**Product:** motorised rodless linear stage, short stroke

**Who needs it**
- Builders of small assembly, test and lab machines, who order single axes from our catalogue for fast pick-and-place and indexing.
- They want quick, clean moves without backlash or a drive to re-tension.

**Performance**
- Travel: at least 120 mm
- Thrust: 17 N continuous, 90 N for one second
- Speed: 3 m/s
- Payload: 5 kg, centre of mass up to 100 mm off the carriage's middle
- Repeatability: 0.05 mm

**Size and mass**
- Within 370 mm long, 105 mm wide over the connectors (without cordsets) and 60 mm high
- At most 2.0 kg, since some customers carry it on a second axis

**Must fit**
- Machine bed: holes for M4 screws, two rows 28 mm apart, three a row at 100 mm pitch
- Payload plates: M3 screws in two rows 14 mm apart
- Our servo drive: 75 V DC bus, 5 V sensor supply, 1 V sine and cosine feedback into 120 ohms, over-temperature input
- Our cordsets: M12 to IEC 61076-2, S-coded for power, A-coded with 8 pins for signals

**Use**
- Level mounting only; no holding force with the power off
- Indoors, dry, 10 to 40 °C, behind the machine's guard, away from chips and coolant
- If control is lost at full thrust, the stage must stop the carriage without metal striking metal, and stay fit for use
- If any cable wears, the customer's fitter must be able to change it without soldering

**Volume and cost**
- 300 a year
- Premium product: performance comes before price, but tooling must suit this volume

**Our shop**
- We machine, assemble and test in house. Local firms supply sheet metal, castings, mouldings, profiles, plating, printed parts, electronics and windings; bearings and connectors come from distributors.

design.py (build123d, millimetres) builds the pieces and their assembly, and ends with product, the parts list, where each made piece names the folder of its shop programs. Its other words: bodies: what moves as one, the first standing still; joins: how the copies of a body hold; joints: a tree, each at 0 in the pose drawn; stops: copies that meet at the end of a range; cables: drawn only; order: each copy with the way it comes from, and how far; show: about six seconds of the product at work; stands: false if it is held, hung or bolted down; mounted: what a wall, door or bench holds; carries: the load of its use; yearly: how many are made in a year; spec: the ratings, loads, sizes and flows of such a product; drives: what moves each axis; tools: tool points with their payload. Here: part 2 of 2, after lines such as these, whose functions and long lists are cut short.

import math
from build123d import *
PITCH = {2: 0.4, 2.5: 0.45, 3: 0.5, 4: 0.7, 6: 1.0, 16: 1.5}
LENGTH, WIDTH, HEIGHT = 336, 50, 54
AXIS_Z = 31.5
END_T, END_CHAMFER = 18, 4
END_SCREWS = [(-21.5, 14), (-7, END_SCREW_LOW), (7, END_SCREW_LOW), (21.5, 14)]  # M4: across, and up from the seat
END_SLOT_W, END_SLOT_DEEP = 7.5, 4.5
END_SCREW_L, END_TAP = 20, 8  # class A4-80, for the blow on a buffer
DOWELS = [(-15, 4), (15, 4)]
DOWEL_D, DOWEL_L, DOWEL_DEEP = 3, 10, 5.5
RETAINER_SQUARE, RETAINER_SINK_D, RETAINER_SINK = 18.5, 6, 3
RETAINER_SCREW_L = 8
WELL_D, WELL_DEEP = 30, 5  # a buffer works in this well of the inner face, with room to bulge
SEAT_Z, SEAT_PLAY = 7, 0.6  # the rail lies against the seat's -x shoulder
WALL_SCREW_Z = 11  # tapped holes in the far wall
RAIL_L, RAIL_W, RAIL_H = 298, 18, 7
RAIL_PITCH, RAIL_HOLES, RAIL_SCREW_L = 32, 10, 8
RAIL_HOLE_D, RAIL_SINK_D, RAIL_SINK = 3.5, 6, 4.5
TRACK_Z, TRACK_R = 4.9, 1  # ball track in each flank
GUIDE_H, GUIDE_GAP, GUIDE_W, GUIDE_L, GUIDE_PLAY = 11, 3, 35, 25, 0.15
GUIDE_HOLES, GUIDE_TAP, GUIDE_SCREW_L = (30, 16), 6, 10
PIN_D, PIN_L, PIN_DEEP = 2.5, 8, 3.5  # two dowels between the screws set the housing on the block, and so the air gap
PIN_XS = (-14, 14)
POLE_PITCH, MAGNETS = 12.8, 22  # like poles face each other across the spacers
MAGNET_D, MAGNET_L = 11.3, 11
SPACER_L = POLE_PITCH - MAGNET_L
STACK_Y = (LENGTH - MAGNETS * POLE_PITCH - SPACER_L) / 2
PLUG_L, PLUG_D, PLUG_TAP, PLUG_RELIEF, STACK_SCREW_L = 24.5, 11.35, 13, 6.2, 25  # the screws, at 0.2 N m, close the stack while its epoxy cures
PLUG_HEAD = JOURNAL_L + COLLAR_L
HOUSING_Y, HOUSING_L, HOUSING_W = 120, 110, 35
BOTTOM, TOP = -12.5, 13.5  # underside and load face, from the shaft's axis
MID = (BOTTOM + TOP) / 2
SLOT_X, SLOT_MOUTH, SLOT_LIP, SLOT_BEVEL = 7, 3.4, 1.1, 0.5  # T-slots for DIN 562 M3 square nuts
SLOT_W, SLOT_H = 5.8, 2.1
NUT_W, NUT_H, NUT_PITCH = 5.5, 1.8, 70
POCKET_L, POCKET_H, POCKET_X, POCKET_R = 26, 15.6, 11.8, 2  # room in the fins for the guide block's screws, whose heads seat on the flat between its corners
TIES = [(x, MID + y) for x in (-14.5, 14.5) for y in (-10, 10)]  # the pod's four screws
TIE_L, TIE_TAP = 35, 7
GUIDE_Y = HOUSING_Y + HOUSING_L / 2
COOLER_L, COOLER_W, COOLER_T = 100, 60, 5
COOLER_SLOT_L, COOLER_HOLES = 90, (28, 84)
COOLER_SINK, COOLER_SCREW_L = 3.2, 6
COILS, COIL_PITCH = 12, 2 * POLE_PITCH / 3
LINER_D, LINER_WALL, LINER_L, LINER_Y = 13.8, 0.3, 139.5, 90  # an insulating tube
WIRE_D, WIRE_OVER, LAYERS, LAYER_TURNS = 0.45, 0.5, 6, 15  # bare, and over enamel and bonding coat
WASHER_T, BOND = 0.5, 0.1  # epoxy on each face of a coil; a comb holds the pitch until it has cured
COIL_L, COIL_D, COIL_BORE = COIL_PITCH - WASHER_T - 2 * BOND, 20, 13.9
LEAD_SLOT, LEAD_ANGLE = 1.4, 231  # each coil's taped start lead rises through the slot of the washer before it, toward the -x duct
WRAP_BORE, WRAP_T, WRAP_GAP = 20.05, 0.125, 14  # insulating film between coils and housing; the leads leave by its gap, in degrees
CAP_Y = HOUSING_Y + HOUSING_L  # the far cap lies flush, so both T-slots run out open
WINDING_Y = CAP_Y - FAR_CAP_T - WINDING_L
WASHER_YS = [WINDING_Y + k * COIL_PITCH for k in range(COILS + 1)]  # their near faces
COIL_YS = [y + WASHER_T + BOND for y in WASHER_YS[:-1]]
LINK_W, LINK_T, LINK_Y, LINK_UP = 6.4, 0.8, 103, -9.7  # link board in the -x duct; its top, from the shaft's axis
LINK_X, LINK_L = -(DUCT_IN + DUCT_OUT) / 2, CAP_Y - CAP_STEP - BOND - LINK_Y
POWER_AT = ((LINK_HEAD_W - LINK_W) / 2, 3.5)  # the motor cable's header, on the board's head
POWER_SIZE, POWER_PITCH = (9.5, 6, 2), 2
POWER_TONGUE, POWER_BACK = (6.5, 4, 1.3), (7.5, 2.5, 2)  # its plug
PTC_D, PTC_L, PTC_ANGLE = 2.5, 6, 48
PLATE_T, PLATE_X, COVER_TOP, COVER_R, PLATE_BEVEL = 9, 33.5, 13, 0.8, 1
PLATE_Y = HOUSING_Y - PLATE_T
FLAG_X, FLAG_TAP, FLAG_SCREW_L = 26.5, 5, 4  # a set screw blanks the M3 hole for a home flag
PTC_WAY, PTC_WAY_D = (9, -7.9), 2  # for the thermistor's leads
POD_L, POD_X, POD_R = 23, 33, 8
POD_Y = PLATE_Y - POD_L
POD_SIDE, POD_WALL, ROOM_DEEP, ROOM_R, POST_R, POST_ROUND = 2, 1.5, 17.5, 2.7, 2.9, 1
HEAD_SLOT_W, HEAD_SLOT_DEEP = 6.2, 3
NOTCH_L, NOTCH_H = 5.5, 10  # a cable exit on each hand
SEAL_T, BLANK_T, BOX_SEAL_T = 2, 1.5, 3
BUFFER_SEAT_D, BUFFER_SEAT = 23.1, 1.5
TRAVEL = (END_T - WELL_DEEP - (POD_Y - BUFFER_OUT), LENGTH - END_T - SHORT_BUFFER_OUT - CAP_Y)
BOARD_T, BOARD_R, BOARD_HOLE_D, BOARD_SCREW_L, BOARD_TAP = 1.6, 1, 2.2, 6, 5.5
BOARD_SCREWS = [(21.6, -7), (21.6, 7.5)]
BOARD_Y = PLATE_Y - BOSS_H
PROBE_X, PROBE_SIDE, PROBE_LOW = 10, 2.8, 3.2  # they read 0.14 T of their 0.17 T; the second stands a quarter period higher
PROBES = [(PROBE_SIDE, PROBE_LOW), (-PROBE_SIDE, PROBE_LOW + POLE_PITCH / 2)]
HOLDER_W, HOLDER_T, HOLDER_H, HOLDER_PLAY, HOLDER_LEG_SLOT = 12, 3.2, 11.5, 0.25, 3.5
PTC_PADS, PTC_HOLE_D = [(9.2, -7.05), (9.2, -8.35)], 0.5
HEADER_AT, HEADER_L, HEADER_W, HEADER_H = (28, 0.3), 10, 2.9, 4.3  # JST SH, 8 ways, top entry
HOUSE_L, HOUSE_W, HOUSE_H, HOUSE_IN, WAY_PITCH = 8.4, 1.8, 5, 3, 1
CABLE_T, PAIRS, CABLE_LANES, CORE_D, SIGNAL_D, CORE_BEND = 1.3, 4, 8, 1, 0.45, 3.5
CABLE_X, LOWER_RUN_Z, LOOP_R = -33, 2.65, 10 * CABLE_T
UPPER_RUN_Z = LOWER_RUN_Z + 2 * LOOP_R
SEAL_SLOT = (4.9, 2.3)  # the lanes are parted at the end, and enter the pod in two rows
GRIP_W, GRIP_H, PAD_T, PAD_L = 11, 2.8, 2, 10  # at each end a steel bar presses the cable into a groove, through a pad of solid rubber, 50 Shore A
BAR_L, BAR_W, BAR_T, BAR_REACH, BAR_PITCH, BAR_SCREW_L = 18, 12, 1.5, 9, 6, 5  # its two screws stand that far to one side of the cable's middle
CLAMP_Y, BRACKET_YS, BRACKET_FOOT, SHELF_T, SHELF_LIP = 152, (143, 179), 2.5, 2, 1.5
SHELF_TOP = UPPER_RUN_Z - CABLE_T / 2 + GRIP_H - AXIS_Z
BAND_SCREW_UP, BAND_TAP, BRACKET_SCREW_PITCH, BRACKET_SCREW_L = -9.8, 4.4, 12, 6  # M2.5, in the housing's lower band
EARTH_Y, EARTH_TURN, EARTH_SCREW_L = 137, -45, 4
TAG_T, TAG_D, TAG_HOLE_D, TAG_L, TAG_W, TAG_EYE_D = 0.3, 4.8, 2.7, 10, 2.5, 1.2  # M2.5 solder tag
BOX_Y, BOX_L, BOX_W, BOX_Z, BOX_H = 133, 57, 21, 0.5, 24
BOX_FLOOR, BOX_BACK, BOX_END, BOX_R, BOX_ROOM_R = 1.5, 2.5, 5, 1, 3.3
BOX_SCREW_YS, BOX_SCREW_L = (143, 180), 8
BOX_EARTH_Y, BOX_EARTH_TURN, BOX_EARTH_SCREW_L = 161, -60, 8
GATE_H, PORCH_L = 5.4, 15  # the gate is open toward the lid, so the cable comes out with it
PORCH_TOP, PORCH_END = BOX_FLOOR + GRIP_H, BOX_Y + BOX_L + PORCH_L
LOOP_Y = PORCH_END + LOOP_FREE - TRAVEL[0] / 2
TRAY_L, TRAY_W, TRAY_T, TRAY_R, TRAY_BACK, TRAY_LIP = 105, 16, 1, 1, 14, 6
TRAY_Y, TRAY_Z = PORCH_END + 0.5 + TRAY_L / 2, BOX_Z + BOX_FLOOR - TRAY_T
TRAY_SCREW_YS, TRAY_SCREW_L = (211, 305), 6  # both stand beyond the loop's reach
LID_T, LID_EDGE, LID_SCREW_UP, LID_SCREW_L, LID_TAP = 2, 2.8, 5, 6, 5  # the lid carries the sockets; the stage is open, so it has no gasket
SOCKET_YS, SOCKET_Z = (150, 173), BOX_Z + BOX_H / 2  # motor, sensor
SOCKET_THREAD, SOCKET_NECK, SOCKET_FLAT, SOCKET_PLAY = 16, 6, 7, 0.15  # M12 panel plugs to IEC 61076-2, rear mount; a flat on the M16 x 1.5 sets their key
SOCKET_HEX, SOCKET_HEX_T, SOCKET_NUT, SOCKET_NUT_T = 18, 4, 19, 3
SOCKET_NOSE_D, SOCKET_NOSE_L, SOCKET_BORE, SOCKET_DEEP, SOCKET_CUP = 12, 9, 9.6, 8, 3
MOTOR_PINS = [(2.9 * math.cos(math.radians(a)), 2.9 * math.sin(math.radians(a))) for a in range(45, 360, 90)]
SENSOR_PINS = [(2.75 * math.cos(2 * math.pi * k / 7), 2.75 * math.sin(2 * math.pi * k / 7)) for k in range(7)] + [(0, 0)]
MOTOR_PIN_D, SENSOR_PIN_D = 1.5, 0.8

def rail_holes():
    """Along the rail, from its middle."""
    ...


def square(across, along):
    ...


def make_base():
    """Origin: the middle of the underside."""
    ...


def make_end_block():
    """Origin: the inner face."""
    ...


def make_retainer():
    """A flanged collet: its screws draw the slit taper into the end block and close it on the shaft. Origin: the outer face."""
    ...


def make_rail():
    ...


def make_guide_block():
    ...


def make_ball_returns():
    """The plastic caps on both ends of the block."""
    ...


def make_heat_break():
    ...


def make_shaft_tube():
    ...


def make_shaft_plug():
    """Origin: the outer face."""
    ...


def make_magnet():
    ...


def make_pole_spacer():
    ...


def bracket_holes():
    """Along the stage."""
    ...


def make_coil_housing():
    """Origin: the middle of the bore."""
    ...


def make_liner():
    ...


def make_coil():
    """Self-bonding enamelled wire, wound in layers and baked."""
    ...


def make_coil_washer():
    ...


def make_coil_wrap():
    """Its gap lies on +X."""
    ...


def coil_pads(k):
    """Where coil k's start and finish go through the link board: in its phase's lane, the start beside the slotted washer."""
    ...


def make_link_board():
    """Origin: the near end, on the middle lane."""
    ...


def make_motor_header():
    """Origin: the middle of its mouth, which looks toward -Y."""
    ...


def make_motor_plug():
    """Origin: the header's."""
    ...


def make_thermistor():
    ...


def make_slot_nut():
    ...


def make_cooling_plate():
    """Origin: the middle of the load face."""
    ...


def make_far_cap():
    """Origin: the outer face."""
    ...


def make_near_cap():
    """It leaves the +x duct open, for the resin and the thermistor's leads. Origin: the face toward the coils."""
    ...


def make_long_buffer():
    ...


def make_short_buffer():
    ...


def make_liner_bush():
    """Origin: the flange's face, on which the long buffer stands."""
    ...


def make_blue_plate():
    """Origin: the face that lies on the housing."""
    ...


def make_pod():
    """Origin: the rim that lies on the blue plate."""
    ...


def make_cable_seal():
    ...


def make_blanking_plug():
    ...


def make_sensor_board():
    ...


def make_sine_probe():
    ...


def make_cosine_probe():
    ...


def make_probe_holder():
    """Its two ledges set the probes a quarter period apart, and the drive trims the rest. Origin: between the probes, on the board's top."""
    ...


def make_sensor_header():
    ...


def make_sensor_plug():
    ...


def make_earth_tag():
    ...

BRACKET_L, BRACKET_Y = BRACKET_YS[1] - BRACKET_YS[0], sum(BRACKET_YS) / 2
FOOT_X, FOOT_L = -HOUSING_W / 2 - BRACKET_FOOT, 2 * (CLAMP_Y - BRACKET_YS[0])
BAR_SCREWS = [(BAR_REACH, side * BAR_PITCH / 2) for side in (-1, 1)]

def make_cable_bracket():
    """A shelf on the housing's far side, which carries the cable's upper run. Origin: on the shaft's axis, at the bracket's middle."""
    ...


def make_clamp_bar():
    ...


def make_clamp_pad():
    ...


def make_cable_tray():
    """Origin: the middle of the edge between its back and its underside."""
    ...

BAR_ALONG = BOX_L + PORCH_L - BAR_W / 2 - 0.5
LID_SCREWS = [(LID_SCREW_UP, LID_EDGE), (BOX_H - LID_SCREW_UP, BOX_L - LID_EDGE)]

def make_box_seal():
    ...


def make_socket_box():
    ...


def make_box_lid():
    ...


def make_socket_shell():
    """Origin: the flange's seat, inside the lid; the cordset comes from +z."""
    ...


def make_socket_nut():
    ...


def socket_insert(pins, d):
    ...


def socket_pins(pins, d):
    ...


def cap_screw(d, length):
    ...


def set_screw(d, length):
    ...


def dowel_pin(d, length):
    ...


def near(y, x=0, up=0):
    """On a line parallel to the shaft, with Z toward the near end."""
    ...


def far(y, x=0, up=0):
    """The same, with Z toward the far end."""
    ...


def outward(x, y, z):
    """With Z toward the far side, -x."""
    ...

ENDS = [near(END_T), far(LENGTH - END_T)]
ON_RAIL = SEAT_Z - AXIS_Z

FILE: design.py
PTC_AT = tuple((WRAP_BORE / 2 + WRAP_T + PTC_D / 2 + 0.05) * f(math.radians(-PTC_ANGLE)) for f in (math.cos, math.sin))
PTC_Y = WASHER_YS[6]
TO_DUCT = Rot(0, 0, 180 - LEAD_ANGLE)  # turns +X of a coil, a washer or the wrap to the link board
LINK_TOP = AXIS_Z + LINK_UP
POWER = Pos(LINK_X + POWER_AT[0], LINK_Y + POWER_AT[1] - POWER_SIZE[1] / 2, LINK_TOP + POWER_SIZE[2] / 2)
BOARD_TOP = BOARD_Y - BOARD_T
NOTCH_Y = PLATE_Y - NOTCH_L / 2
BOX = outward(-WIDTH / 2, BOX_Y, BOX_Z)
BARS = [Pos(CABLE_X, CLAMP_Y, AXIS_Z + SHELF_TOP), Pos(CABLE_X, BOX_Y + BAR_ALONG, BOX_Z + PORCH_TOP) * Rot(0, 0, 180)]  # on the carriage, on the frame
TAGS = [outward(-HOUSING_W / 2, EARTH_Y, AXIS_Z + BAND_SCREW_UP) * Rot(0, 0, EARTH_TURN),
        outward(-WIDTH / 2 - BOX_BACK, BOX_EARTH_Y, WALL_SCREW_Z) * Rot(0, 0, BOX_EARTH_TURN)]
SOCKETS = [outward(-WIDTH / 2 - BOX_W, y, SOCKET_Z) * Rot(0, 0, 90) for y in SOCKET_YS]

if __name__ == "__main__":
    end_block, retainer, plug, magnet, spacer = make_end_block(), make_retainer(), make_shaft_plug(), make_magnet(), make_pole_spacer()
    coil, washer, nut, shell, lock_nut, tag = make_coil(), make_coil_washer(), make_slot_nut(), make_socket_shell(), make_socket_nut(), make_earth_tag()
    dowel, pin, bar, pad = dowel_pin(DOWEL_D, DOWEL_L), dowel_pin(PIN_D, PIN_L), make_clamp_bar(), make_clamp_pad()
    end_screw, retainer_screw, rail_screw = cap_screw(4, END_SCREW_L), cap_screw(3, RETAINER_SCREW_L), cap_screw(3, RAIL_SCREW_L)
    guide_screw, pod_screw, box_screw = cap_screw(3, GUIDE_SCREW_L), cap_screw(3, TIE_L), cap_screw(3, BOX_SCREW_L)
    tray_screw, board_screw, stack_screw = cap_screw(3, TRAY_SCREW_L), cap_screw(2, BOARD_SCREW_L), set_screw(6, STACK_SCREW_L)
    bracket_screw, lid_screw, bar_screw = cap_screw(2.5, BRACKET_SCREW_L), cap_screw(2.5, LID_SCREW_L), cap_screw(2.5, BAR_SCREW_L)
    plate_screw = cap_screw(3, COOLER_SCREW_L)
    assembly = Compound(children=[
        near(LENGTH / 2, up=-AXIS_Z) * make_base(),  # Base-1
        *[end * end_block for end in ENDS],  # End block
        *[end * Pos(x, y - AXIS_Z, -DOWEL_L / 2) * dowel for end in ENDS for x, y in DOWELS],  # Dowel
        *[end * Pos(x, y - AXIS_Z, END_T - END_SLOT_DEEP) * end_screw for end in ENDS for x, y in END_SCREWS],  # End screw
        *[end * Pos(0, 0, END_T) * retainer for end in ENDS],  # Retainer
        *[end * Pos(x, y, END_T - RETAINER_SINK) * retainer_screw for end in ENDS for x, y in square(RETAINER_SQUARE, RETAINER_SQUARE)],  # Retainer screw
        near(LENGTH - END_T + WELL_DEEP) * make_short_buffer(),  # Short buffer-1
        far(PLUG_HEAD) * make_shaft_tube(),  # Shaft tube-1
        *[end * Pos(0, 0, END_T) * plug for end in ENDS],  # Shaft plug
        *[end * Pos(0, 0, END_T - STACK_Y + STACK_SCREW_L) * stack_screw for end in ENDS],  # Stack screw
        *[far(STACK_Y + k * POLE_PITCH) * spacer for k in range(MAGNETS + 1)],  # Pole spacer
        *[far(STACK_Y + SPACER_L + k * POLE_PITCH) * magnet for k in range(MAGNETS)],  # Magnet
        near(LENGTH / 2, up=ON_RAIL) * make_rail(),  # Rail-1
        *[Pos(0, LENGTH / 2 + y, SEAT_Z + RAIL_H - RAIL_SINK) * rail_screw for y in rail_holes()],  # Rail screw
        near(GUIDE_Y, up=ON_RAIL) * make_guide_block(),  # Guide block-1
        near(GUIDE_Y, up=ON_RAIL) * make_ball_returns(),  # Ball returns-1
        Pos(0, GUIDE_Y, SEAT_Z + GUIDE_H) * make_heat_break(),  # Heat break-1
        near(GUIDE_Y) * make_coil_housing(),  # Coil housing-1
        *[Pos(x, GUIDE_Y, AXIS_Z + BOTTOM + PIN_DEEP - PIN_L) * pin for x in PIN_XS],  # Guide dowel
        *[Pos(x, GUIDE_Y + y, AXIS_Z + MID - POCKET_H / 2) * guide_screw for x, y in square(*GUIDE_HOLES)],  # Guide screw
        *[Pos(x, GUIDE_Y + y, AXIS_Z + TOP - SLOT_LIP - SLOT_H) * nut for x, y in square(2 * SLOT_X, NUT_PITCH)],  # Slot nut
        Pos(0, GUIDE_Y, AXIS_Z + TOP) * make_cooling_plate(),  # Cooling plate-1
        *[Pos(x, GUIDE_Y + y, AXIS_Z + TOP + COOLER_T - COOLER_SINK) * plate_screw for x, y in square(*COOLER_HOLES)],  # Plate screw
        far(LINER_Y) * make_liner(),  # Liner-1
        *[far(y) * TO_DUCT * washer for y in WASHER_YS],  # Coil washer
        *[far(y) * TO_DUCT * coil for y in COIL_YS],  # Coil
        far(WINDING_Y) * TO_DUCT * make_coil_wrap(),  # Coil wrap-1
        near(WINDING_Y) * make_near_cap(),  # Near cap-1
        near(CAP_Y) * make_far_cap(),  # Far cap-1
        Pos(LINK_X, LINK_Y, LINK_TOP - LINK_T) * make_link_board(),  # Link board-1
        POWER * make_motor_header(),  # Motor header-1
        POWER * make_motor_plug(),  # Motor plug-1
        near(PTC_Y, *PTC_AT) * make_thermistor(),  # Thermistor-1
        near(HOUSING_Y) * make_blue_plate(),  # Blue plate-1
        Pos(FLAG_X, HOUSING_Y - PLATE_T / 2, AXIS_Z + COVER_TOP) * set_screw(3, FLAG_SCREW_L),  # Blanking screw-1
        *[place * tag for place in TAGS],  # Earth tag
        TAGS[0] * Pos(0, 0, TAG_T) * cap_screw(2.5, EARTH_SCREW_L),  # Earth screw-1
        TAGS[1] * Pos(0, 0, TAG_T) * cap_screw(2.5, BOX_EARTH_SCREW_L),  # Frame earth screw-1
        near(BOARD_Y) * make_sensor_board(),  # Sensor board-1
        *[near(BOARD_TOP, x, y) * board_screw for x, y in BOARD_SCREWS],  # Board screw
        near(BOARD_TOP, PROBE_X) * make_probe_holder(),  # Probe holder-1
        near(BOARD_TOP, PROBE_X, PROBES[0][0]) * make_sine_probe(),  # Sine probe-1
        near(BOARD_TOP, PROBE_X, PROBES[1][0]) * make_cosine_probe(),  # Cosine probe-1
        near(BOARD_TOP, *HEADER_AT) * make_sensor_header(),  # Sensor header-1
        near(BOARD_TOP - HEADER_H + HOUSE_IN, *HEADER_AT) * make_sensor_plug(),  # Sensor plug-1
        near(PLATE_Y) * make_pod(),  # Pod-1
        *[near(POD_Y + HEAD_SLOT_DEEP, x, y) * pod_screw for x, y in TIES],  # Pod screw
        near(POD_Y + BUFFER_SEAT) * make_liner_bush(),  # Liner bush-1
        near(POD_Y + BUFFER_SEAT) * make_long_buffer(),  # Long buffer-1
        outward(SEAL_T - HOUSING_W / 2, NOTCH_Y, AXIS_Z) * make_cable_seal(),  # Cable seal-1
        outward(POD_X - POD_SIDE + BLANK_T, NOTCH_Y, AXIS_Z) * make_blanking_plug(),  # Blanking plug-1
        near(BRACKET_Y) * make_cable_bracket(),  # Cable bracket-1
        *[outward(FOOT_X, y, AXIS_Z + BAND_SCREW_UP) * bracket_screw for y in bracket_holes()],  # Bracket screw
        *[place * bar for place in BARS],  # Clamp bar
        *[place * Pos(0, 0, -PAD_T) * pad for place in BARS],  # Clamp pad
        *[place * Pos(x, y, BAR_T) * bar_screw for place in BARS for x, y in BAR_SCREWS],  # Bar screw
        near(TRAY_Y, -WIDTH / 2, TRAY_Z - AXIS_Z) * make_cable_tray(),  # Cable tray-1
        *[outward(-WIDTH / 2 - TRAY_T, y, WALL_SCREW_Z) * tray_screw for y in TRAY_SCREW_YS],  # Tray screw
        BOX * make_socket_box(),  # Socket box-1
        *[outward(-WIDTH / 2 - BOX_BACK, y, WALL_SCREW_Z) * box_screw for y in BOX_SCREW_YS],  # Box screw
        BOX * Pos(BOX_FLOOR + GATE_H / 2, BOX_L - (BOX_END + BOX_SEAL_T) / 2, (BOX_BACK + BOX_W) / 2) * Rot(-90, 0, 0) * make_box_seal(),  # Box seal-1
        BOX * Pos(0, 0, BOX_W) * make_box_lid(),  # Box lid-1
        *[BOX * Pos(x, y, BOX_W + LID_T) * lid_screw for x, y in LID_SCREWS],  # Lid screw
        *[place * Pos(0, 0, LID_T) * lock_nut for place in SOCKETS],  # Socket nut
        SOCKETS[0] * shell,  # Motor socket shell-1
        SOCKETS[0] * socket_insert(MOTOR_PINS, MOTOR_PIN_D),  # Motor socket insert-1
        SOCKETS[0] * socket_pins(MOTOR_PINS, MOTOR_PIN_D),  # Motor socket pins-1
        SOCKETS[1] * shell,  # Sensor socket shell-1
        SOCKETS[1] * socket_insert(SENSOR_PINS, SENSOR_PIN_D),  # Sensor socket insert-1
        SOCKETS[1] * socket_pins(SENSOR_PINS, SENSOR_PIN_D),  # Sensor socket pins-1
    ])


# ---- The product

def copies(name, last, first=1):
    return [f"{name}-{k}" for k in range(first, last + 1)]


def made(folder, material, finish):
    return {"folder": folder, "material": material, "finish": finish}


def screw(d, length, standard="ISO4762"):
    return {"bought": f"{standard} M{d}x{length}", "finish": "stainless steel"}


def put(names, way, travel):
    return {"put": [names] if isinstance(names, str) else names, "from": way, "travel": travel}


def socket(name, bought, pin_grams):
    thread = {"male": True, "d": SOCKET_THREAD, "pitch": PITCH[SOCKET_THREAD], "from": [0, 0, 0], "to": [0, 0, SOCKET_NECK]}
    return {f"{name} shell": {"bought": bought, "material": "brass, nickel plated", "finish": "nickel", "grams": 15, "threads": [thread]},
            f"{name} insert": {"bought": bought, "material": "pa66", "finish": "black plastic", "grams": 1.2},
            f"{name} pins": {"bought": bought, "material": "brass, gold plated", "finish": "gold", "grams": pin_grams}}


NEAR, FAR, ABOVE, BELOW, FAR_SIDE, NEAR_SIDE = [0, -1, 0], [0, 1, 0], [0, 0, 1], [0, 0, -1], [-1, 0, 0], [1, 0, 0]
ANODISED = "#141416 anodised aluminium"  # black
GUIDE = "profile rail and carriage to order, rail 18 x 7 x 298 with holes at 32, block 35 x 37 with M3 at 30 x 16 and two dowel holes, 2.75 kN"
PROBE = "linear Hall sensor DRV5055A4, 5 V, 12.5 mV/mT, flat TO-92"
CONNECTOR = "JST SH connector, 8 ways, keyed, 50 V, 1 A"
POWER_CONNECTOR = "wire-to-board connector, 3 ways at 2 mm, side entry, keyed and latching, 250 V, 6.5 A, 10 A for a second, 105 C"

# Supply and circuits (the servo drive stands in the machine's cabinet, and its screened cordsets screw on to the two sockets):
#   motor bus, 75 V DC, fused and current-limited in the drive, 1.85 A rms continuous and 9.8 A for a second: motor socket (12 A),
#     three lanes of the flat cable, motor plug in the pod, link board, four coils a phase in series (2.1 ohms cold), star point
#   earth: from the motor socket's pin to the frame's tag in the socket box, and by the cable's earth lane to the tag on the coil housing;
#     the pod is earthed by its screws, the lid and both sockets' shells by theirs
#   sensor rail, 5 V from the drive, 30 mA: sensor socket, four screened pairs of the flat cable, sensor plug, sensor board, both Hall probes
#     and the amplifier; the sine and cosine pairs (1 V peak to peak into 120 ohms) go back to the drive's feedback input;
#     the screens end on the frame's tag, and the earth lane lies between the pairs and the phases
#   thermistor: two leads to the sensor board, a pair of the flat cable, the drive's over-temperature input
#   there is no brake, so the stage is for level use; the housing runs hot, so it stands behind the machine's guard
#   the stop button has the drive brake under control, then opens its safe-torque-off input (stop category 1); the buffers are for a power cut or a runaway
# The flat cable is a high-flex PTFE type, 10.4 x 1.3, for 150 C and a rolling radius of ten thicknesses: four cores of 0.25 mm2, and four
# twisted pairs of 0.03 mm2 in served screens. With its plugs, tags, pod seal and the lid's sockets it is made up on the bench, and is
# changed as one set, without soldering: the pod slides back along the shaft, and the lid and both bars come off.
PHASES = ["red plastic", "white plastic", "black plastic", "yellow plastic"]  # U, V, W, earth
SIGNALS = [f"{colour} plastic" for colour in ("green", "yellow", "brown", "grey", "black", "red", "white", "blue")]  # pairs: cosine, thermistor, supply, sine
LANE_XS = [CABLE_X + ((CABLE_LANES - 1) / 2 - k) * CABLE_T for k in range(CABLE_LANES)]  # outward from the base
PAIR_XS, EARTH_X, PHASE_XS = LANE_XS[:PAIRS], LANE_XS[PAIRS], LANE_XS[PAIRS + 1:]
JACKET_X, JACKET_Y = SEAL_T - HOUSING_W / 2, BOX_Y + BOX_L - BOX_END  # where the jacket ends in the pod, and in the socket box
PAIR_ENDS = [(JACKET_X, NOTCH_Y + SEAL_SLOT[1] / 4, AXIS_Z + (k - (PAIRS - 1) / 2) * CABLE_T) for k in range(PAIRS)]
PHASE_ENDS = [(JACKET_X, NOTCH_Y - SEAL_SLOT[1] / 4, AXIS_Z + (k - 1) * CABLE_T) for k in range(3)]
EYES = [(place * Pos(TAG_L - TAG_W / 2, 0, TAG_T + CORE_D / 2)).position for place in TAGS]


def lead(d, finish, body, *points):
    return {"d": d, "finish": finish, "through": [[body, list(at), list(way)] for at, way in points]}


def lane(x, *start):
    """Along the bracket, round the rolling loop, back along the tray, and under the bar into the socket box."""
    strand = lead(CABLE_T, "black rubber", "carriage", *start, *[((x, y, UPPER_RUN_Z), FAR) for y in (*BRACKET_YS, LOOP_Y)])
    strand["through"] += [["frame", [x, y, LOWER_RUN_Z], NEAR] for y in (LOOP_Y, PORCH_END, JACKET_Y)]
    return strand


def pod_lane(x, end):
    """Out through the pod's seal, then round and down toward the bracket."""
    _, y, z = end
    wall = -HOUSING_W / 2
    return lane(x, (end, FAR_SIDE), ((wall, y, z), FAR_SIDE), ((x, y + wall - x, UPPER_RUN_Z), FAR))


def earth_lane():
    """It leaves the others before the bracket, and passes under them to the housing's tag."""
    under = ((EYES[0].X + EARTH_X) / 2, EYES[0].Y - 1, UPPER_RUN_Z - CABLE_T)
    return lane(EARTH_X, (EYES[0], (-0.9, -0.4, 0)), (under, (-0.95, 0.3, 0)))


def solder_cup(k, pin):
    return (SOCKETS[k] * Pos(*pin, -SOCKET_HEX_T - SOCKET_CUP)).position


def box_core(k, x, pin, d, finish):
    """From the jacket's end along the floor, and up to a solder cup of socket k."""
    cup = solder_cup(k, pin)
    floor = [((x, y, LOWER_RUN_Z), NEAR) for y in (JACKET_Y, SOCKET_YS[k] + SOCKET_THREAD)[:2 - k]]
    return lead(d, finish, "frame", *floor, ((cup.X + CORE_BEND, cup.Y + CORE_BEND, (cup.Z + SOCKET_Z) / 2 - CORE_BEND), (0, -0.7, 0.7)), (cup, (-0.8, -0.4, 0.4)))


def frame_earths():
    """To the frame's tag: a link from the motor socket's earth pin, and the screens' drain wire."""
    return [lead(CORE_D, PHASES[3], "frame", (solder_cup(0, MOTOR_PINS[3]), NEAR_SIDE), (EYES[1], (0.8, 0, 0.6))),
            lead(SIGNAL_D, "tin", "frame", ((PAIR_XS[0], JACKET_Y, LOWER_RUN_Z), NEAR), ((PAIR_XS[0], BOX_EARTH_Y, LOWER_RUN_Z), NEAR), (EYES[1], ABOVE))]


def phase_core(k):
    """Forward beside the liner, then down and back into the motor plug."""
    x, y, z = PHASE_ENDS[k]
    way_in = (POWER * Pos((k - 1) * POWER_PITCH, -POWER_BACK[1], 0)).position
    beside = Vector(x + CORE_BEND, way_in.Y, z)
    across = way_in - beside
    return lead(CORE_D, PHASES[k], "carriage", ((x, y, z), NEAR_SIDE), ((beside.X, y - CORE_BEND, z), NEAR), (beside, NEAR),
                (beside + across / 2 + Vector(NEAR) * across.length / 2, across.normalized()), (way_in, FAR))


def signal_core(k):
    """Over the liner, between the probe holder and the screw post, to the keyed plug."""
    y, z = BOARD_TOP - HOLDER_H + (k + 1) * (SIGNAL_D + 0.1), AXIS_Z + HEADER_AT[1] + (k - 3.5) * WAY_PITCH
    gap, mouth = AXIS_Z + HOLDER_W / 2 + 1, BOARD_TOP - HEADER_H + HOUSE_IN - HOUSE_H
    return lead(SIGNAL_D, SIGNALS[k], "carriage", (PAIR_ENDS[k // 2], NEAR_SIDE), ((-9, NOTCH_Y - 2, AXIS_Z + 4 + k * SIGNAL_D), (0.4, -0.7, 0.6)),
                ((0, y, AXIS_Z + LINER_D / 2 + 1.5), NEAR_SIDE), ((PROBE_X + 2.5, y, gap), NEAR_SIDE),
                ((HEADER_AT[0] - CORE_BEND, mouth - CORE_BEND, z), NEAR_SIDE), ((HEADER_AT[0], mouth, z), FAR))


def coil_tails(k):
    """The start rises from the bore through the washer's slot, the finish leaves the rim; both pass the wrap's gap to their holes in the link board."""
    out = Vector(math.cos(math.radians(LEAD_ANGLE)), 0, math.sin(math.radians(LEAD_ANGLE)))
    slot, rim = Vector(0, WASHER_YS[k] + WASHER_T / 2, AXIS_Z), Vector(0, COIL_YS[k] + WIRE_OVER / 2, AXIS_Z)
    start, finish = [((LINK_X + across, LINK_Y + along, LINK_TOP), BELOW) for across, along in coil_pads(k)]
    return [lead(WIRE_OVER, "copper", "carriage", (slot + out * (COIL_BORE + WIRE_OVER) / 2, out), (slot + out * COIL_D / 2, out), start),
            lead(WIRE_OVER, "copper", "carriage", (rim + out * COIL_D / 2, out), finish)]


def thermistor_lead(k):
    """Along the +x duct and through the blue plate to the sensor board."""
    x, up = PTC_PADS[k]
    level = AXIS_Z + (0.5 - k) * (SIGNAL_D + 0.1)
    return lead(SIGNAL_D, "blue plastic", "carriage", ((PTC_AT[0], PTC_Y - PTC_L / 2, level + PTC_AT[1]), NEAR),
                *[((PTC_WAY[0], y, level + PTC_WAY[1]), NEAR) for y in (WINDING_Y, PLATE_Y + 2)], ((x, BOARD_Y, AXIS_Z + up), NEAR))


cables = [
    *[pod_lane(x, end) for x, end in zip(PAIR_XS + PHASE_XS, PAIR_ENDS + PHASE_ENDS)], earth_lane(),
    *[box_core(0, x, pin, CORE_D, finish) for x, pin, finish in zip([*PHASE_XS, EARTH_X], MOTOR_PINS, PHASES)],
    *[box_core(1, PAIR_XS[k // 2], pin, SIGNAL_D, SIGNALS[k]) for k, pin in enumerate(SENSOR_PINS)], *frame_earths(),
    *[phase_core(k) for k in range(3)],
    *[signal_core(k) for k in range(len(SIGNALS))],
    *[tail for k in range(COILS) for tail in coil_tails(k)],
    thermistor_lead(0), thermistor_lead(1),
]

product = {
    "name": "Tubular linear motor stage",
    "yearly": 300,
    "pieces": {
        "Base": made("base", "aluminium 6063-T6", ANODISED),
        "End block": made("end_block", "aluminium 6061-T6", ANODISED),
        "Retainer": made("retainer", "aluminium 6061-T6", ANODISED),
        "Shaft tube": made("shaft_tube", "stainless steel 304", "polished stainless steel"),
        "Shaft plug": made("shaft_plug", "stainless steel 303", "stainless steel"),
        "Pole spacer": made("pole_spacer", "free-cutting steel 11SMnPb30", "blackened steel"),
        "Coil housing": made("coil_housing", "aluminium 6063-T6", ANODISED),
        "Cooling plate": made("cooling_plate", "aluminium 5052-H32", ANODISED),
        "Heat break": made("heat_break", "phenolic laminate", "black plastic"),
        "Liner": made("liner", "phenolic laminate", "black plastic"),
        "Coil": made("coil", "copper", "copper"),
        "Coil washer": made("coil_washer", "PET", "white plastic"),
        "Coil wrap": made("coil_wrap", "PET", "white plastic"),
        "Link board": made("link_board", "FR4", "green plastic"),
        "Near cap": made("near_cap", "PBT-GF30", "black plastic"),
        "Far cap": made("far_cap", "PBT-GF30", "black plastic"),
        "Blue plate": made("blue_plate", "PBT-GF30", "#3a55b4 plastic"),
        "Liner bush": made("liner_bush", "PBT-GF30", "black plastic"),
        "Pod": made("pod", "aluminium 6061-T6", ANODISED),
        "Sensor board": made("sensor_board", "FR4", "green plastic"),
        "Probe holder": made("probe_holder", "PA12", "white plastic"),
        "Long buffer": made("long_buffer", "TPU", "black rubber"),
        "Short buffer": made("short_buffer", "TPU", "black rubber"),
        "Cable seal": made("cable_seal", "rubber EPDM", "black rubber"),
        "Blanking plug": made("blanking_plug", "rubber EPDM", "black rubber"),
        "Cable bracket": made("cable_bracket", "aluminium 6061-T6", ANODISED),
        "Cable tray": made("cable_tray", "aluminium 5052-H32", ANODISED),
        "Socket box": made("socket_box", "aluminium 6061-T6", ANODISED),
        "Box seal": made("box_seal", "rubber EPDM", "black rubber"),
        "Box lid": made("box_lid", "aluminium 5052-H32", ANODISED),
        "Clamp bar": made("clamp_bar", "spring steel", "blackened steel"),
        "Clamp pad": made("clamp_pad", "rubber EPDM", "black rubber"),
        "Rail": {"bought": GUIDE, "material": "bearing steel", "finish": "ground steel", "grams": 270},
        "Guide block": {"bought": GUIDE, "material": "bearing steel", "finish": "ground steel", "grams": 38,
                        "threads": [{"male": False, "d": 3, "pitch": PITCH[3], "from": [x, GUIDE_H, z], "to": [x, GUIDE_H - GUIDE_TAP, z]} for x, z in square(*GUIDE_HOLES)]},
        "Ball returns": {"bought": GUIDE, "material": "acetal (POM)", "finish": "black plastic", "grams": 4},
        "Magnet": {"bought": f"MAGNET {MAGNET_D}x{MAGNET_L}", "finish": "nickel", "grams": 8.3},  # neodymium N42SH
        "Thermistor": {"bought": "PTC winding sensor, 120 C, DIN 44081", "material": "ceramic", "finish": "blue plastic", "grams": 0.2},
        "Sine probe": {"bought": PROBE + ", legs cut short", "material": "epoxy", "finish": "black plastic", "grams": 0.1},
        "Cosine probe": {"bought": PROBE + ", legs long", "material": "epoxy", "finish": "black plastic", "grams": 0.1},
        "Sensor header": {"bought": CONNECTOR, "material": "pa66", "finish": "white plastic", "grams": 0.2},
        "Sensor plug": {"bought": CONNECTOR, "material": "pa66", "finish": "white plastic", "grams": 0.1},
        "Motor header": {"bought": POWER_CONNECTOR, "material": "pa66", "finish": "black plastic", "grams": 0.2},
        "Motor plug": {"bought": POWER_CONNECTOR, "material": "pa66", "finish": "black plastic", "grams": 0.1},
        "Earth tag": {"bought": "solder tag M2.5, straight", "material": "brass, tinned", "finish": "tin", "grams": 0.08},
        **socket("Motor socket", "circular connector M12 S, 3 pins and earth, panel plug, rear mount, 630 V, 12 A", 1.2),
        **socket("Sensor socket", "circular connector M12 A, 8 pins, panel plug, rear mount, 30 V, 2 A", 0.7),
        "Socket nut": {"bought": "lock nut M16 x 1.5, 19 across flats", "material": "brass, nickel plated", "finish": "nickel", "grams": 2.8,
                       "threads": [{"male": False, "d": SOCKET_THREAD, "pitch": PITCH[SOCKET_THREAD], "from": [0, 0, 0], "to": [0, 0, SOCKET_NUT_T]}]},
        "Slot nut": {"bought": "square nut DIN 562 M3", "material": "steel", "finish": "blackened steel", "grams": 0.35,
                     "threads": [{"male": False, "d": 3, "pitch": PITCH[3], "from": [0, 0, 0], "to": [0, 0, NUT_H]}]},
        "Dowel": {"bought": f"ISO2338 {DOWEL_D}x{DOWEL_L}"},
        "Guide dowel": {"bought": f"ISO2338 {PIN_D}x{PIN_L}", "finish": "stainless steel"},
        "End screw": screw(4, END_SCREW_L),
        "Retainer screw": screw(3, RETAINER_SCREW_L),
        "Rail screw": screw(3, RAIL_SCREW_L),
        "Guide screw": screw(3, GUIDE_SCREW_L),
        "Plate screw": screw(3, COOLER_SCREW_L),
        "Pod screw": screw(3, TIE_L),
        "Box screw": screw(3, BOX_SCREW_L),
        "Tray screw": screw(3, TRAY_SCREW_L),
        "Board screw": screw(2, BOARD_SCREW_L),
        "Earth screw": screw(2.5, EARTH_SCREW_L),
        "Frame earth screw": screw(2.5, BOX_EARTH_SCREW_L),
        "Bracket screw": screw(2.5, BRACKET_SCREW_L),
        "Lid screw": screw(2.5, LID_SCREW_L),
        "Bar screw": screw(2.5, BAR_SCREW_L),
        "Stack screw": screw(6, STACK_SCREW_L, "ISO4026"),
        "Blanking screw": screw(3, FLAG_SCREW_L, "ISO4026"),
    },
    "bodies": {
        "frame": ["Base-1"],
        "carriage": ["Coil housing-1", "Guide block-1", "Ball returns-1", "Heat break-1", *copies("Guide dowel", 2), *copies("Guide screw", 4), *copies("Slot nut", 4),
                     "Cooling plate-1", *copies("Plate screw", 4),
                     "Liner-1", *copies("Coil", COILS), *copies("Coil washer", COILS + 1), "Coil wrap-1", "Near cap-1", "Far cap-1",
                     "Link board-1", "Motor header-1", "Motor plug-1", "Thermistor-1", "Blue plate-1", "Blanking screw-1", "Earth tag-1", "Earth screw-1",
                     "Sensor board-1", *copies("Board screw", 2), "Probe holder-1", "Sine probe-1", "Cosine probe-1", "Sensor header-1", "Sensor plug-1",
                     "Pod-1", *copies("Pod screw", 4), "Liner bush-1", "Long buffer-1", "Cable seal-1", "Blanking plug-1",
                     "Cable bracket-1", *copies("Bracket screw", 2), "Clamp bar-1", "Clamp pad-1", *copies("Bar screw", 2)],
    },
    "joins": [
        *[[name, "Base-1", "press"] for name in copies("Dowel", 4)],
        *[[name, "Coil housing-1", "press"] for name in copies("Guide dowel", 2)],
        *[[name, "Shaft tube-1", "glue"] for name in copies("Shaft plug", 2)],
        # the magnets are the sensor's scale too, so the stack is potted in the tube: toughened epoxy for 150 C, cured cold; the resin is not drawn
        *[[name, "Shaft tube-1", "glue"] for name in (*copies("Magnet", MAGNETS), *copies("Pole spacer", MAGNETS + 1))],
        # each retainer is a taper collet: its screws lie along the shaft, and the end block's cone shuts the slits
        *[[f"Retainer-{k}", f"Shaft plug-{k}", "clamp"] for k in (1, 2)],
        *[[name, other, "glue"] for name in copies("Coil", COILS) for other in ("Liner-1", "Coil wrap-1")],
        *[[name, "Liner-1", "glue"] for name in copies("Coil washer", COILS + 1)],
        *[[name, other, "glue"] for name in ("Near cap-1", "Far cap-1") for other in ("Liner-1", "Link board-1", "Coil housing-1")],
        ["Coil wrap-1", "Coil housing-1", "glue"],
        ["Thermistor-1", "Coil wrap-1", "glue"],
        ["Motor header-1", "Link board-1", "solder"],
        ["Probe holder-1", "Sensor board-1", "glue"],
        *[[name, "Sensor board-1", "solder"] for name in ("Sine probe-1", "Cosine probe-1", "Sensor header-1")],
        *[[f"{name} socket {part}-1", f"{name} socket {seat}-1", "press"] for name in ("Motor", "Sensor") for part, seat in (("insert", "shell"), ("pins", "insert"))],
        ["Liner bush-1", "Pod-1", "glue"],
        # both buffers are roughened, primed and bonded with a polyurethane glue
        ["Long buffer-1", "Liner bush-1", "glue"],
        ["Short buffer-1", "End block-2", "glue"],
        ["Blanking plug-1", "Pod-1", "glue"],
        *[[f"Clamp pad-{k}", f"Clamp bar-{k}", "glue"] for k in (1, 2)],
        *[[name, "Coil housing-1", "rests"] for name in copies("Slot nut", 4)],  # the payload's screws draw them up; spare ones slide out at the far end
    ],
    "joints": [{"name": "travel", "type": "slide", "on": "frame", "moves": "carriage", "at": [0, GUIDE_Y, SEAT_Z + TRACK_Z], "axis": FAR, "range": list(TRAVEL)}],
    "stops": [{"joint": "travel", "at": TRAVEL[0], "between": ["Long buffer-1", "End block-1"]},
              {"joint": "travel", "at": TRAVEL[1], "between": ["Coil housing-1", "Short buffer-1"]}],

    # 89 turns a coil give 9.2 N per A rms: 17 N takes 1.85 A (29 W hot), and 90 N takes 9.8 A at 49 V cold or 68 V hot
    # eddy currents in housing and pod, the only metal round the shaft, drag 4 N for each m/s: 12 N at full speed
    # at 17 N in still air of 40 C, the carriage with its cooling plate sheds 0.45 W/K: winding 116 C, housing 104 C, guide block 76 C of its 80, pod 63 C
    # without the plate, or with an insulating payload all over it, the carriage sheds less than 0.4 W/K, and the thermistor trips
    "drives": [{"joint": "travel", "by": ["Shaft tube-1", "Coil-6"], "rated": 17, "peak": 90, "speed": 3000, "brake": False}],
    "tools": [{"on": "Cooling plate-1", "at": [0, GUIDE_Y, AXIS_Z + TOP + COOLER_T], "payload_kg": 5}],
    "carries": [{"on": ["Cooling plate-1"], "newtons": 50}],
    "cables": cables,
    # the cable set is plugged in before the pod goes on, and laid in before the lid and the bars; the order has steps only for pieces
    "order": [
        {"group": "shaft", "steps": [
            {"put": ["Shaft tube-1"]},
            put("Shaft plug-2", FAR, 15),
            put("Stack screw-2", FAR, 30),
            *[put(name, NEAR, LENGTH) for k in range(MAGNETS, 0, -1) for name in (f"Pole spacer-{k + 1}", f"Magnet-{k}")],
            put("Pole spacer-1", NEAR, 20),
            put("Shaft plug-1", NEAR, 15),
            put("Stack screw-1", NEAR, 30)]},
        {"group": "link", "steps": [
            {"put": ["Link board-1"]},
            put("Motor header-1", ABOVE, 10),
            put("Motor plug-1", NEAR, 10)]},
        {"group": "winding", "steps": [
            {"put": ["Liner-1"]},
            put("Near cap-1", FAR, HOUSING_L),
            *[put(name, FAR, HOUSING_L) for k in range(1, COILS + 1) for name in (f"Coil washer-{k}", f"Coil-{k}")],
            put(f"Coil washer-{COILS + 1}", FAR, 10),
            put("Coil wrap-1", FAR, HOUSING_L),
            put("Far cap-1", FAR, 10),
            put("@link", BELOW, 10),
            put("Thermistor-1", NEAR_SIDE, 10)]},
        {"group": "sensor", "steps": [
            {"put": ["Sensor board-1"]},
            put("Sensor header-1", NEAR, 10),
            put("Probe holder-1", NEAR, 10),
            put(["Sine probe-1", "Cosine probe-1"], NEAR, 20),
            put("Sensor plug-1", NEAR, 10)]},
        {"group": "pod", "steps": [
            {"put": ["Pod-1"]},
            put("Liner bush-1", NEAR, 10),
            put("Long buffer-1", NEAR, 10),
            put(["Cable seal-1", "Blanking plug-1"], FAR, 10)]},
        {"group": "coil unit", "steps": [
            {"put": ["Coil housing-1"]},
            put(copies("Guide dowel", 2), BELOW, 10),
            put("@winding", NEAR, HOUSING_L + 5),
            put("Blue plate-1", NEAR, 40),
            put("Blanking screw-1", ABOVE, 10),
            put("@sensor", NEAR, 25),
            put(copies("Board screw", 2), NEAR, 25),
            put("@pod", NEAR, 30),
            put(copies("Pod screw", 4), NEAR, 55),
            put("Earth tag-1", FAR_SIDE, 10),
            put("Earth screw-1", FAR_SIDE, 10),
            put(["Slot nut-1", "Slot nut-3"], FAR, HOUSING_L),
            put(["Slot nut-2", "Slot nut-4"], FAR, 30)]},
        {"group": "lid", "steps": [
            {"put": ["Box lid-1"]},
            *[put([f"{name} socket {part}-1" for part in ("shell", "insert", "pins")], NEAR_SIDE, 20) for name in ("Motor", "Sensor")],
            put(copies("Socket nut", 2), FAR_SIDE, 20)]},
        *[{"group": f"clamp {k}", "steps": [{"put": [f"Clamp bar-{k}"]}, put(f"Clamp pad-{k}", BELOW, 5)]} for k in (1, 2)],
        {"put": ["Base-1"]},
        put(copies("Dowel", 2), NEAR, 10),
        put(copies("Dowel", 4, 3), FAR, 10),
        put("Cable tray-1", FAR_SIDE, 20),
        put(copies("Tray screw", 2), FAR_SIDE, 30),
        put("Rail-1", ABOVE, 20),
        put(copies("Rail screw", RAIL_HOLES), ABOVE, 20),
        put(["Guide block-1", "Ball returns-1"], FAR, LENGTH / 2),  # off its transport rail
        put("Heat break-1", ABOVE, 10),
        put("@coil unit", ABOVE, 20),
        {"put": copies("Guide screw", 2), "path": [[0, 0, GUIDE_SCREW_L + 1], [-20, 0, 0]]},
        {"put": copies("Guide screw", 4, 3), "path": [[0, 0, GUIDE_SCREW_L + 1], [20, 0, 0]]},
        put("Cable bracket-1", ABOVE, 20),
        put(copies("Bracket screw", 2), FAR_SIDE, 25),
        put("Socket box-1", FAR_SIDE, 20),
        put(copies("Box screw", 2), FAR_SIDE, 30),
        put("End block-1", NEAR, 10),
        put(copies("End screw", 4), NEAR, 25),
        {"group": "far end", "steps": [{"put": ["End block-2"]}, put("Short buffer-1", NEAR, 10)]},
        put("@far end", FAR, 20),
        put(copies("End screw", 8, 5), FAR, 25),
        put("@shaft", NEAR, LENGTH + 5),
        put("Retainer-1", NEAR, 15),
        put(copies("Retainer screw", 4), NEAR, 15),
        put("Retainer-2", FAR, 15),
        put(copies("Retainer screw", 8, 5), FAR, 15),
        put("Earth tag-2", FAR_SIDE, 25),
        put("Frame earth screw-1", FAR_SIDE, 30),
        put("Box seal-1", FAR_SIDE, 22),
        put("@lid", FAR_SIDE, 15),
        put(copies("Lid screw", 2), FAR_SIDE, 15),
        *[put(f"@clamp {k}", ABOVE, 30) for k in (1, 2)],
        put(copies("Bar screw", 4), ABOVE, 25),
        put("Cooling plate-1", ABOVE, 20),
        put(copies("Plate screw", 4), ABOVE, 20),
    ],
    "show": [{"move": {"travel": to}, "seconds": seconds} for to, seconds in
             ((TRAVEL[0] + 2, 0.8), (TRAVEL[1] - 2, 1.2), (50, 0.5), (20, 0.5), (-10, 0.5), (TRAVEL[0] + 2, 0.6), (TRAVEL[1] - 2, 1.0), (0, 0.9))],
    "mounted": ["Base-1"],
    "stands": False,
    "spec": {"grams": 1875, "size": [None, LENGTH, HEIGHT], "volts": 75, "watts": 29,
             "loads": [{"on": "Cooling plate-1", "newtons": 50, "way": BELOW, "at": [100, GUIDE_Y, AXIS_Z + TOP + COOLER_T]}],  # the payload, 100 to one side
             "work": [{"drive": "travel", "by": "motor", "out": "travel", "travel": TRAVEL[1] - TRAVEL[0], "newtons": 17, "rated": 90}]},
}
